Builders of light machine frames, guards, racks and displays join aluminium T-slot profiles of 20 x 20 mm at right angles. They need a small angle bracket that sits in the inside corner of the joint. It must need no drilling in the profile, and the joint must be easy to slacken and move. One person fits it with a hex key and a square, so it should find the slot by itself. Use is indoors and dry. Outer edges must be safe to handle. A push-on cover, to be drawn later to suit, should be able to hide the screws.

The user already has the fasteners: M4 x 8 button-head screws to ISO 7380 (head 7.6 x 2.2 mm), used without washers and tightened to 2.5 Nm, and M4 hammer nuts, which need 7.6 mm of free slot mouth to turn in.

In some joints a slot runs across the bracket instead of along it, with its centre 10 mm from the other profile's face. The bracket must serve there too; a little hand work is acceptable.

The maker is a small metal-fittings works. It has no labour for machining each piece, and its tool shop builds only tools that open in one straight line.

| Item | Target or limit |
|---|---|
| Yearly volume | 200,000 |
| Slot | mouth 6.2 mm, lips 1.5 mm, floor at least 5.5 mm deep |
| Reach along each profile | 20 mm at most |
| Width | no overhang of the 20 mm face |
| Mass | 10 g at most |
| Angle | 90 ± 0.5 degrees |
| Load in the plane of the joint, square to either profile, at its fastening | 600 N |
| Self-location on a lengthwise slot | within 0.25 mm and 2 degrees |
| Shift of each screw along its leg | at least 2 mm |

---

**1. What the corner has to carry**

The load acts square to one leg at its screw, up to 12 mm from the other mounting face. The other leg must resist the resulting couple: 600 N x 12 mm = 7.2 Nm. In the worse direction that leg bears on its end and pulls on its screw. I take 700 N as the design load, which gives 8.4 Nm.

Along the slot, only friction holds. At 2.5 Nm an M4 screw gives about 2.5 / (0.2 x 0.004) = 3,100 N of preload. Holding 600 N then needs a friction coefficient of 0.19.

**2. One screw in each leg**

Two heads share the inside corner. Each is 2.2 mm high on a 4 mm leg, so its top is 6.2 mm from the mounting plane. The other head has a radius of 3.8 mm, so with both screws equally far out, each axis must be at least 10 mm out. A second screw in the same leg would have its axis at 17.6 mm and its head would end at 21.4 mm, past the 20 mm limit. One screw it is, with legs 18 mm long.

**3. Two side gussets**

- *Bent steel strip.* Beside a 4.8 mm opening, an 18 mm strip has 13.2 mm of width. At 235 MPa it needs √(6 x 7,200 / (13.2 x 235)) = 3.7 mm of thickness. With 18 mm legs it weighs about 15 g, against a limit of 10 g.
- *Plain aluminium angle, 4 mm thick.* About 12.6 mm of width remains beside the opening, so the stress is 6 x 7,200 / (12.6 x 16) = 214 MPa. The casting alloy yields at 160 MPa.
- *One middle rib.* It would stand where the screw heads go.

I choose two triangular gussets, flush with the sides and 3.5 mm thick at their sloping edge. At the 12 mm screw position they rise to 10 mm above the mounting face. The section there has a second moment of about 770 mm⁴, with its far edge 5.7 mm from the neutral axis. The stress is 7,200 x 5.7 / 770 = 53 MPa, or 62 MPa at 700 N.

The inside corner sets the thickness. With its screw at 12 mm, 6 mm from the end it bears on, a leg sees 8,400 / 6 = 1,400 N at the design load. With gussets of 1.5 mm I estimate peaks of 120 to 155 MPa in the corner at 870 N on one seat. At 1,400 N that makes up to 155 x 1,400 / 870 = 249 MPa, and the corner would yield. The seat bends between the screw head and the gussets. Gussets 2 mm thicker shorten that arm from about 4.2 to 2.2 mm, so I expect about 249 x 2.2 / 4.2 = 130 MPa.

The bracket is 18 mm wide, which leaves 1 mm free on each side of the profile. The pocket is 11 mm wide at the slope and keeps about 9 mm of flat seat. The 7.6 mm head needs 8.4 mm with the screw's 0.8 mm of play.

**4. Aluminium, cast to final shape**

At 200,000 a year with no machining, pressure die casting gives the gussets, pocket and openings in one step. Zinc would also cast well, but this volume of metal would weigh about 18 g. Aluminium A380 gives 7.1 g.

**5. A die that opens along the mitre**

If the die opened square to one leg, the other mounting face would need about 1 degree of draft, twice the permitted angle error, and the opening in that leg would need a slide. I let the die open along the line that halves the right angle. Both mounting faces and both seats then lie at 45 degrees to the pull and need no draft.

The gussets take 1.5 degrees outside and 2 degrees inside, so they thicken slightly toward the corner.

**6. Openings that release at 45 degrees**

Each opening is 4.8 mm wide at the seat, the coarse clearance for M4. It runs from 7.5 to 14 mm along the leg, so the screw axis can stand anywhere from about 9.5 to 12 mm. That includes the 10 mm needed for a crosswise slot.

A straight inner end would lock in the die. Below a lip 0.6 mm thick, the inner end therefore slopes toward the heel and lengthens the opening by 4 mm at the mounting face. The slope is about 3.4 mm high, so a 45-degree pull needs at least 3.4 mm of run; the rest is draft. It also takes metal out of the heel. Flaring toward the seat instead would carry the opening to the end of the leg.

The die halves meet in a tilted neck just under the seat, where a trim punch reaches the flash.

**7. Leg thickness set by the screw**

Through a 4 mm leg, an 8 mm screw reaches 4 mm into the slot and clears a 5.5 mm floor by 1.5 mm. A 2.5 mm leg would let it touch.

With the screw at mid-opening, the head bears on about 14 mm², so the pressure is 3,100 / 14 = 220 MPa. The head will bed in slightly. That is acceptable under a screw head on this alloy, where about 290 MPa is usually allowed.

**8. Tabs that find the slot**

The screw has 0.8 mm of play across its opening. Alone, it would let the leg sit 0.4 mm off centre, outside the 0.25 mm target. A continuous key in the slot would block the nut, so each mounting face has two pairs of tabs with the nut between them.

- A pair spans 5.9 mm in the 6.2 mm mouth, which gives 0.15 mm to each side.
- The pairs cover 16.9 mm of length, so the leg can turn about 0.3 / 16.9 rad, or 1 degree.
- The tabs are 1.2 mm high and stay within the 1.5 mm lips.
- The outer pair starts 15.6 mm from the corner. A hammer nut can then turn with its axis from 9.5 to 11.8 mm: 15.6 - 3.8 - 9.5 = 2.3 mm of shift, which leaves 0.3 mm for casting tolerance. A start at 15.2 mm would give only 1.9 mm.
- Their outer ends ramp over 1.3 mm so that they leave the die.
- For a crosswise slot, the user prises them off and files the stubs flush.

**9. Cover grooves and corners**

Each gusset has a groove in its inner face, 2 mm wide, 4.6 mm long and 0.5 mm deep. It runs in from the middle of the slope, along the pull, so it needs no slide. It leaves 3 mm of wall behind it.

The heel has a 0.6 mm radius to clear a burr on a sawn profile. Pocket corners have 0.8 mm and outer edges 0.2 mm.

**Making**

1. Cast on a cold-chamber machine. Four cavities need 50,000 shots a year.
2. Trim the gate and flash. Keep the gate on the flanks of the legs, clear of the mounting faces.
3. Tumble. Indoor use needs no coat.
4. Inspect the angle, openings and tabs, then bag.

**Bought parts**

None. The screws and hammer nuts are the user's own.

**Assembly on the frame**

1. Saw the butting profile square and deburr it.
2. Put a nut in each slot.
3. Lay one leg on its profile with the tabs in the slot, and start the screw.
4. Bring up the second profile and start its screw.
5. Set the corner with a square and tighten the screws in turn to 2.5 Nm. Check that both nuts have turned fully.
6. Push on the cover, if one is used.

**Check against the brief**

| Target | Verdict |
|---|---|
| 200,000 a year, no machining, straight-opening tool | Met: one casting, no slides |
| Reach 20 mm | Met: 18 mm, or 19.2 mm over the tabs |
| No overhang | Met: 18 mm wide, with 0.15 mm side play |
| Mass 10 g | Met: 7.1 g |
| 90 ± 0.5 degrees | To be tested on castings; drawn at 90 |
| 600 N in plane | Not shown yet. With the screw at 12 mm: 53 MPa in the leg and about 130 x 600 / 700 = 110 MPa at the inside corner, against 160 MPa yield. The corner is an estimate and is to be tested first. Slip depends on friction and is to be tested; the 0.19 needed leaves nothing in hand. If the joint slips, the mounting faces need a grip pattern, or the buyer must allow more torque |
| Location 0.25 mm, 2 degrees | Met: 0.15 mm, about 1 degree |
| Screw shift 2 mm | Met while the other screw stands 10 mm out or more: 2.3 mm while a hammer nut still has to turn (9.5 to 11.8 mm); the opening itself gives about 2.5 mm. With the other screw closer in, only 11.8 - 10 = 1.8 mm is sure |
| Crosswise slot at 10 mm | Met, with the tabs removed: the axis can stand from 9.5 to 12 mm |
| Safe outer edges | Met: 0.2 mm radius, then tumbled |
| No drilling, easy to slacken and move | Met: one screw and slot nut in each leg |
| Cover | Can hide the screws: the outermost head corner, 15.8 and 6.2 mm from the mounting faces, just reaches the slope (sum 22 mm). The cover isn't drawn yet; its hold is to be tested with the cover |

**Weak spots**

- *Inside corner.* The 130 MPa at the design load is scaled from an estimate by the arm alone, and the margin to the 160 MPa yield is small. This test comes first. Before the die is cut, the stress must also be worked out for the corner as drawn; if it passes yield, the seat must be thicker.
- *Sideways load.* Across the slot, 20 mm from the screw, I expect only about 400 N, and less without tabs.
- *Head clearance.* With both axes at 10 mm the heads only just pass. Whether their domed shape lets both stand closer in has to be worked out from the screw's profile. At the middles of the openings they clear by 0.75 mm.
- *Nut room.* A hammer nut can turn only with its axis up to 11.8 mm from the corner, though the opening lets the screw stand at 12 mm.

design.py (build123d, millimetres) builds the pieces and their assembly, and ends with product, the parts list, where each made piece names the folder of its shop programs. Its other words: bodies: what moves as one, the first standing still; order: each copy with the way it comes from, and how far; stands: false if it is held, hung or bolted down; mounted: what a wall, door or bench holds; part_of: the larger machine; carries: the load of its use; yearly: how many are made in a year; spec: the ratings, loads, sizes and flows of such a product.

FILE: design.py
from math import radians, tan

from build123d import *


GRID = 20  # of the profile
LEG = 18
WIDTH = 18  # lies on the face of a profile with slot B6
LEG_THICK = 4
GUSSET = 3.5  # at the sloping edge

# Each opening takes the frame's ISO 7380 M4 x 8 screw, without a washer, and its hammer nut
OPENING_LENGTH = 6.5
OPENING_WIDTH = 4.8  # at the seat: clears M4 (ISO 273, coarse) on the centre line of slot B6
OPENING_START = 7.5  # from the heel: the screw can stand half a grid from the corner
OPENING_MIDDLE = OPENING_START + OPENING_LENGTH / 2
OPENING_R = 0.7
OPENING_FLARE = 4  # longer by this at the mounting face, which cores out the heel
NECK_DEPTH = 0.25  # of the narrowest place under the seat, at mid-length
NECK_TILT = 6  # leaves a lip of 0.6 at the inner end and none at the outer

# Two pairs of tabs a leg key into slot B6 (mouth 6.2, lips 1.5); they are prised off for a crosswise slot
TAB_SPAN = 5.9
TAB_HEIGHT = 1.2
TAB_THICK = 1.3
TAB_LENGTH = 2.1
TAB_RAMP = 1.3  # run of the outer end, so that it leaves the die
TAB_STARTS = (0.8, 15.6)  # from the heel: the nut lies and turns between them

GROOVE_WIDTH = 2  # at its mouth; takes the tongue of a cover
GROOVE_LENGTH = 4.6
GROOVE_DEPTH = 0.5
GROOVE_END_R = 0.75
GROOVE_RIM_R = 0.25

HEEL_R = 0.6
SHOULDER_R = 1
POCKET_R = 0.8  # least inside corner of an aluminium die casting
EDGE_R = 0.2

OUTER_DRAFT = 1.5
INNER_DRAFT = 2
LEG_DRAFT = 3  # on the sides of openings and tabs, square to the leg: 2 along the die's pull

# The die opens square to the gussets' sloping edges. The legs are alike about the mitre.
SLOPE_MIDDLE = (LEG + LEG_THICK) / 2
SLOPE = Plane((SLOPE_MIDDLE, 0, SLOPE_MIDDLE), x_dir=(1, 0, -1), z_dir=(1, 0, 1))
MITRE = Plane((0, 0, 0), z_dir=SLOPE.x_dir)

# The die halves meet in the neck of each opening, where the trim punch reaches the flash
NECK = Plane(Pos(OPENING_MIDDLE, 0, LEG_THICK - NECK_DEPTH) * Rot(Y=-NECK_TILT))


def side_outline():
    """A right triangle with square leg ends."""
    with BuildSketch() as outline:
        Polygon((0, 0), (LEG, 0), (LEG, LEG_THICK), (LEG_THICK, LEG), (0, LEG), align=None)
        fillet(vertices().group_by(lambda v: v.X + v.Y)[0], HEEL_R)
        fillet(vertices().group_by(lambda v: v.X + v.Y)[-1], SHOULDER_R)
    return outline.sketch


def grooves():
    """The cover groove in both gussets, drafted on floor and flanks."""
    with BuildPart() as room:
        with BuildSketch(SLOPE):
            Rectangle(GROOVE_WIDTH, WIDTH - 2 * (GUSSET - GROOVE_DEPTH))
        extrude(amount=GROOVE_LENGTH, both=True)
        draft(faces().sort_by(Axis(SLOPE.location))[1:-1], SLOPE, -INNER_DRAFT)
        fillet(edges().filter_by(Axis.Y), GROOVE_END_R)
        floors = faces().sort_by(Axis.Y)
        fillet(floors[0].edges() + floors[-1].edges(), EDGE_R)
    return room.part


def pocket():
    """The room for the screw heads, between the legs and the gussets."""
    with BuildPart() as room:
        with BuildSketch(Plane.XZ), Locations((LEG_THICK, LEG_THICK)):
            Rectangle(LEG, LEG, align=Align.MIN)
        extrude(amount=WIDTH / 2 - GUSSET, both=True)
        draft(faces().filter_by(Axis.Y), SLOPE, -INNER_DRAFT)
        fillet(edges(), POCKET_R)
        add(grooves())
        fillet(edges(Select.NEW), GROOVE_RIM_R)
    return room.part


def openings():
    """The screw opening in both legs. From its neck it widens to the mounting face and to the seat."""
    with BuildPart() as room:
        with BuildSketch(NECK) as neck:
            RectangleRounded(OPENING_LENGTH, OPENING_WIDTH, OPENING_R)
        with BuildSketch(), Locations((OPENING_MIDDLE - OPENING_FLARE / 2, 0)):
            RectangleRounded(OPENING_LENGTH + OPENING_FLARE, OPENING_WIDTH + 2 * LEG_THICK * tan(radians(LEG_DRAFT)), OPENING_R)
        loft()
        extrude(neck.sketch, amount=LEG_THICK / 2, taper=-LEG_DRAFT)
        mirror(about=MITRE)
    return room.part


def tabs():
    """The locating tabs on both mounting faces."""
    with BuildPart() as tab:
        with BuildSketch(Plane.XZ):
            Polygon((0, 0), (0, -TAB_HEIGHT), (TAB_LENGTH - TAB_RAMP, -TAB_HEIGHT), (TAB_LENGTH, 0), align=None)
        extrude(amount=TAB_THICK / 2, both=True)
        draft(faces().filter_by(Axis.Y), Plane.XY, -LEG_DRAFT)
        fillet(edges() - edges().group_by(Axis.Z)[-1], EDGE_R)
    with BuildPart() as pattern:
        with Locations([(start, side * (TAB_SPAN - TAB_THICK) / 2) for start in TAB_STARTS for side in (1, -1)]):
            add(tab.part)
        mirror(about=MITRE)
    return pattern.part


def make_bracket():
    with BuildPart() as bracket:
        # Wedge, drafted toward the heel
        with BuildSketch(Plane.XZ):
            add(side_outline())
        extrude(amount=WIDTH / 2, both=True)
        draft(faces().filter_by(Axis.Y), SLOPE, -OUTER_DRAFT)
        fillet(edges(), EDGE_R)

        # Pocket and cover grooves, with a rounded rim
        add(pocket(), mode=Mode.SUBTRACT)
        fillet(edges(Select.NEW), EDGE_R)

        add(openings(), mode=Mode.SUBTRACT)
        add(tabs())
    return bracket.part


if __name__ == "__main__":
    assembly = Compound(children=[
        Location((0, 0, TAB_HEIGHT)) * make_bracket(),  # Bracket-1
    ])

product = {
    "name": "Angle bracket for 20 x 20 slot 6 profile",
    "yearly": 200000,
    "pieces": {"Bracket": {"folder": "bracket", "material": "aluminium A380", "finish": "cast aluminium"}},
    "bodies": {"bracket": ["Bracket-1"]},
    "order": [{"put": ["Bracket-1"]}],
    "part_of": "frame of 20 x 20 T-slot profile",
    "stands": False,
    "mounted": ["Bracket-1"],
    "carries": [{"on": ["Bracket-1"], "newtons": 700}],
    "spec": {
        "size": [LEG + TAB_HEIGHT, WIDTH, LEG + TAB_HEIGHT],
        "grams": 7.1,
        # Both mounting faces lie over a slot B6 with their tabs in its mouth; the slot itself belongs to the profile
        "mates": [
            ["Bracket-1", "slot B6", [GRID / 2, 0, TAB_HEIGHT], [0, 0, -1]],
            ["Bracket-1", "slot B6", [0, 0, TAB_HEIGHT + GRID / 2], [-1, 0, 0]],
        ],
        # The pull of a screw at its outermost, 12 from the heel
        "loads": [{"on": "Bracket-1", "newtons": 1400, "way": [-1, 0, 0], "at": [LEG_THICK, 0, TAB_HEIGHT + 12]}],
    },
}
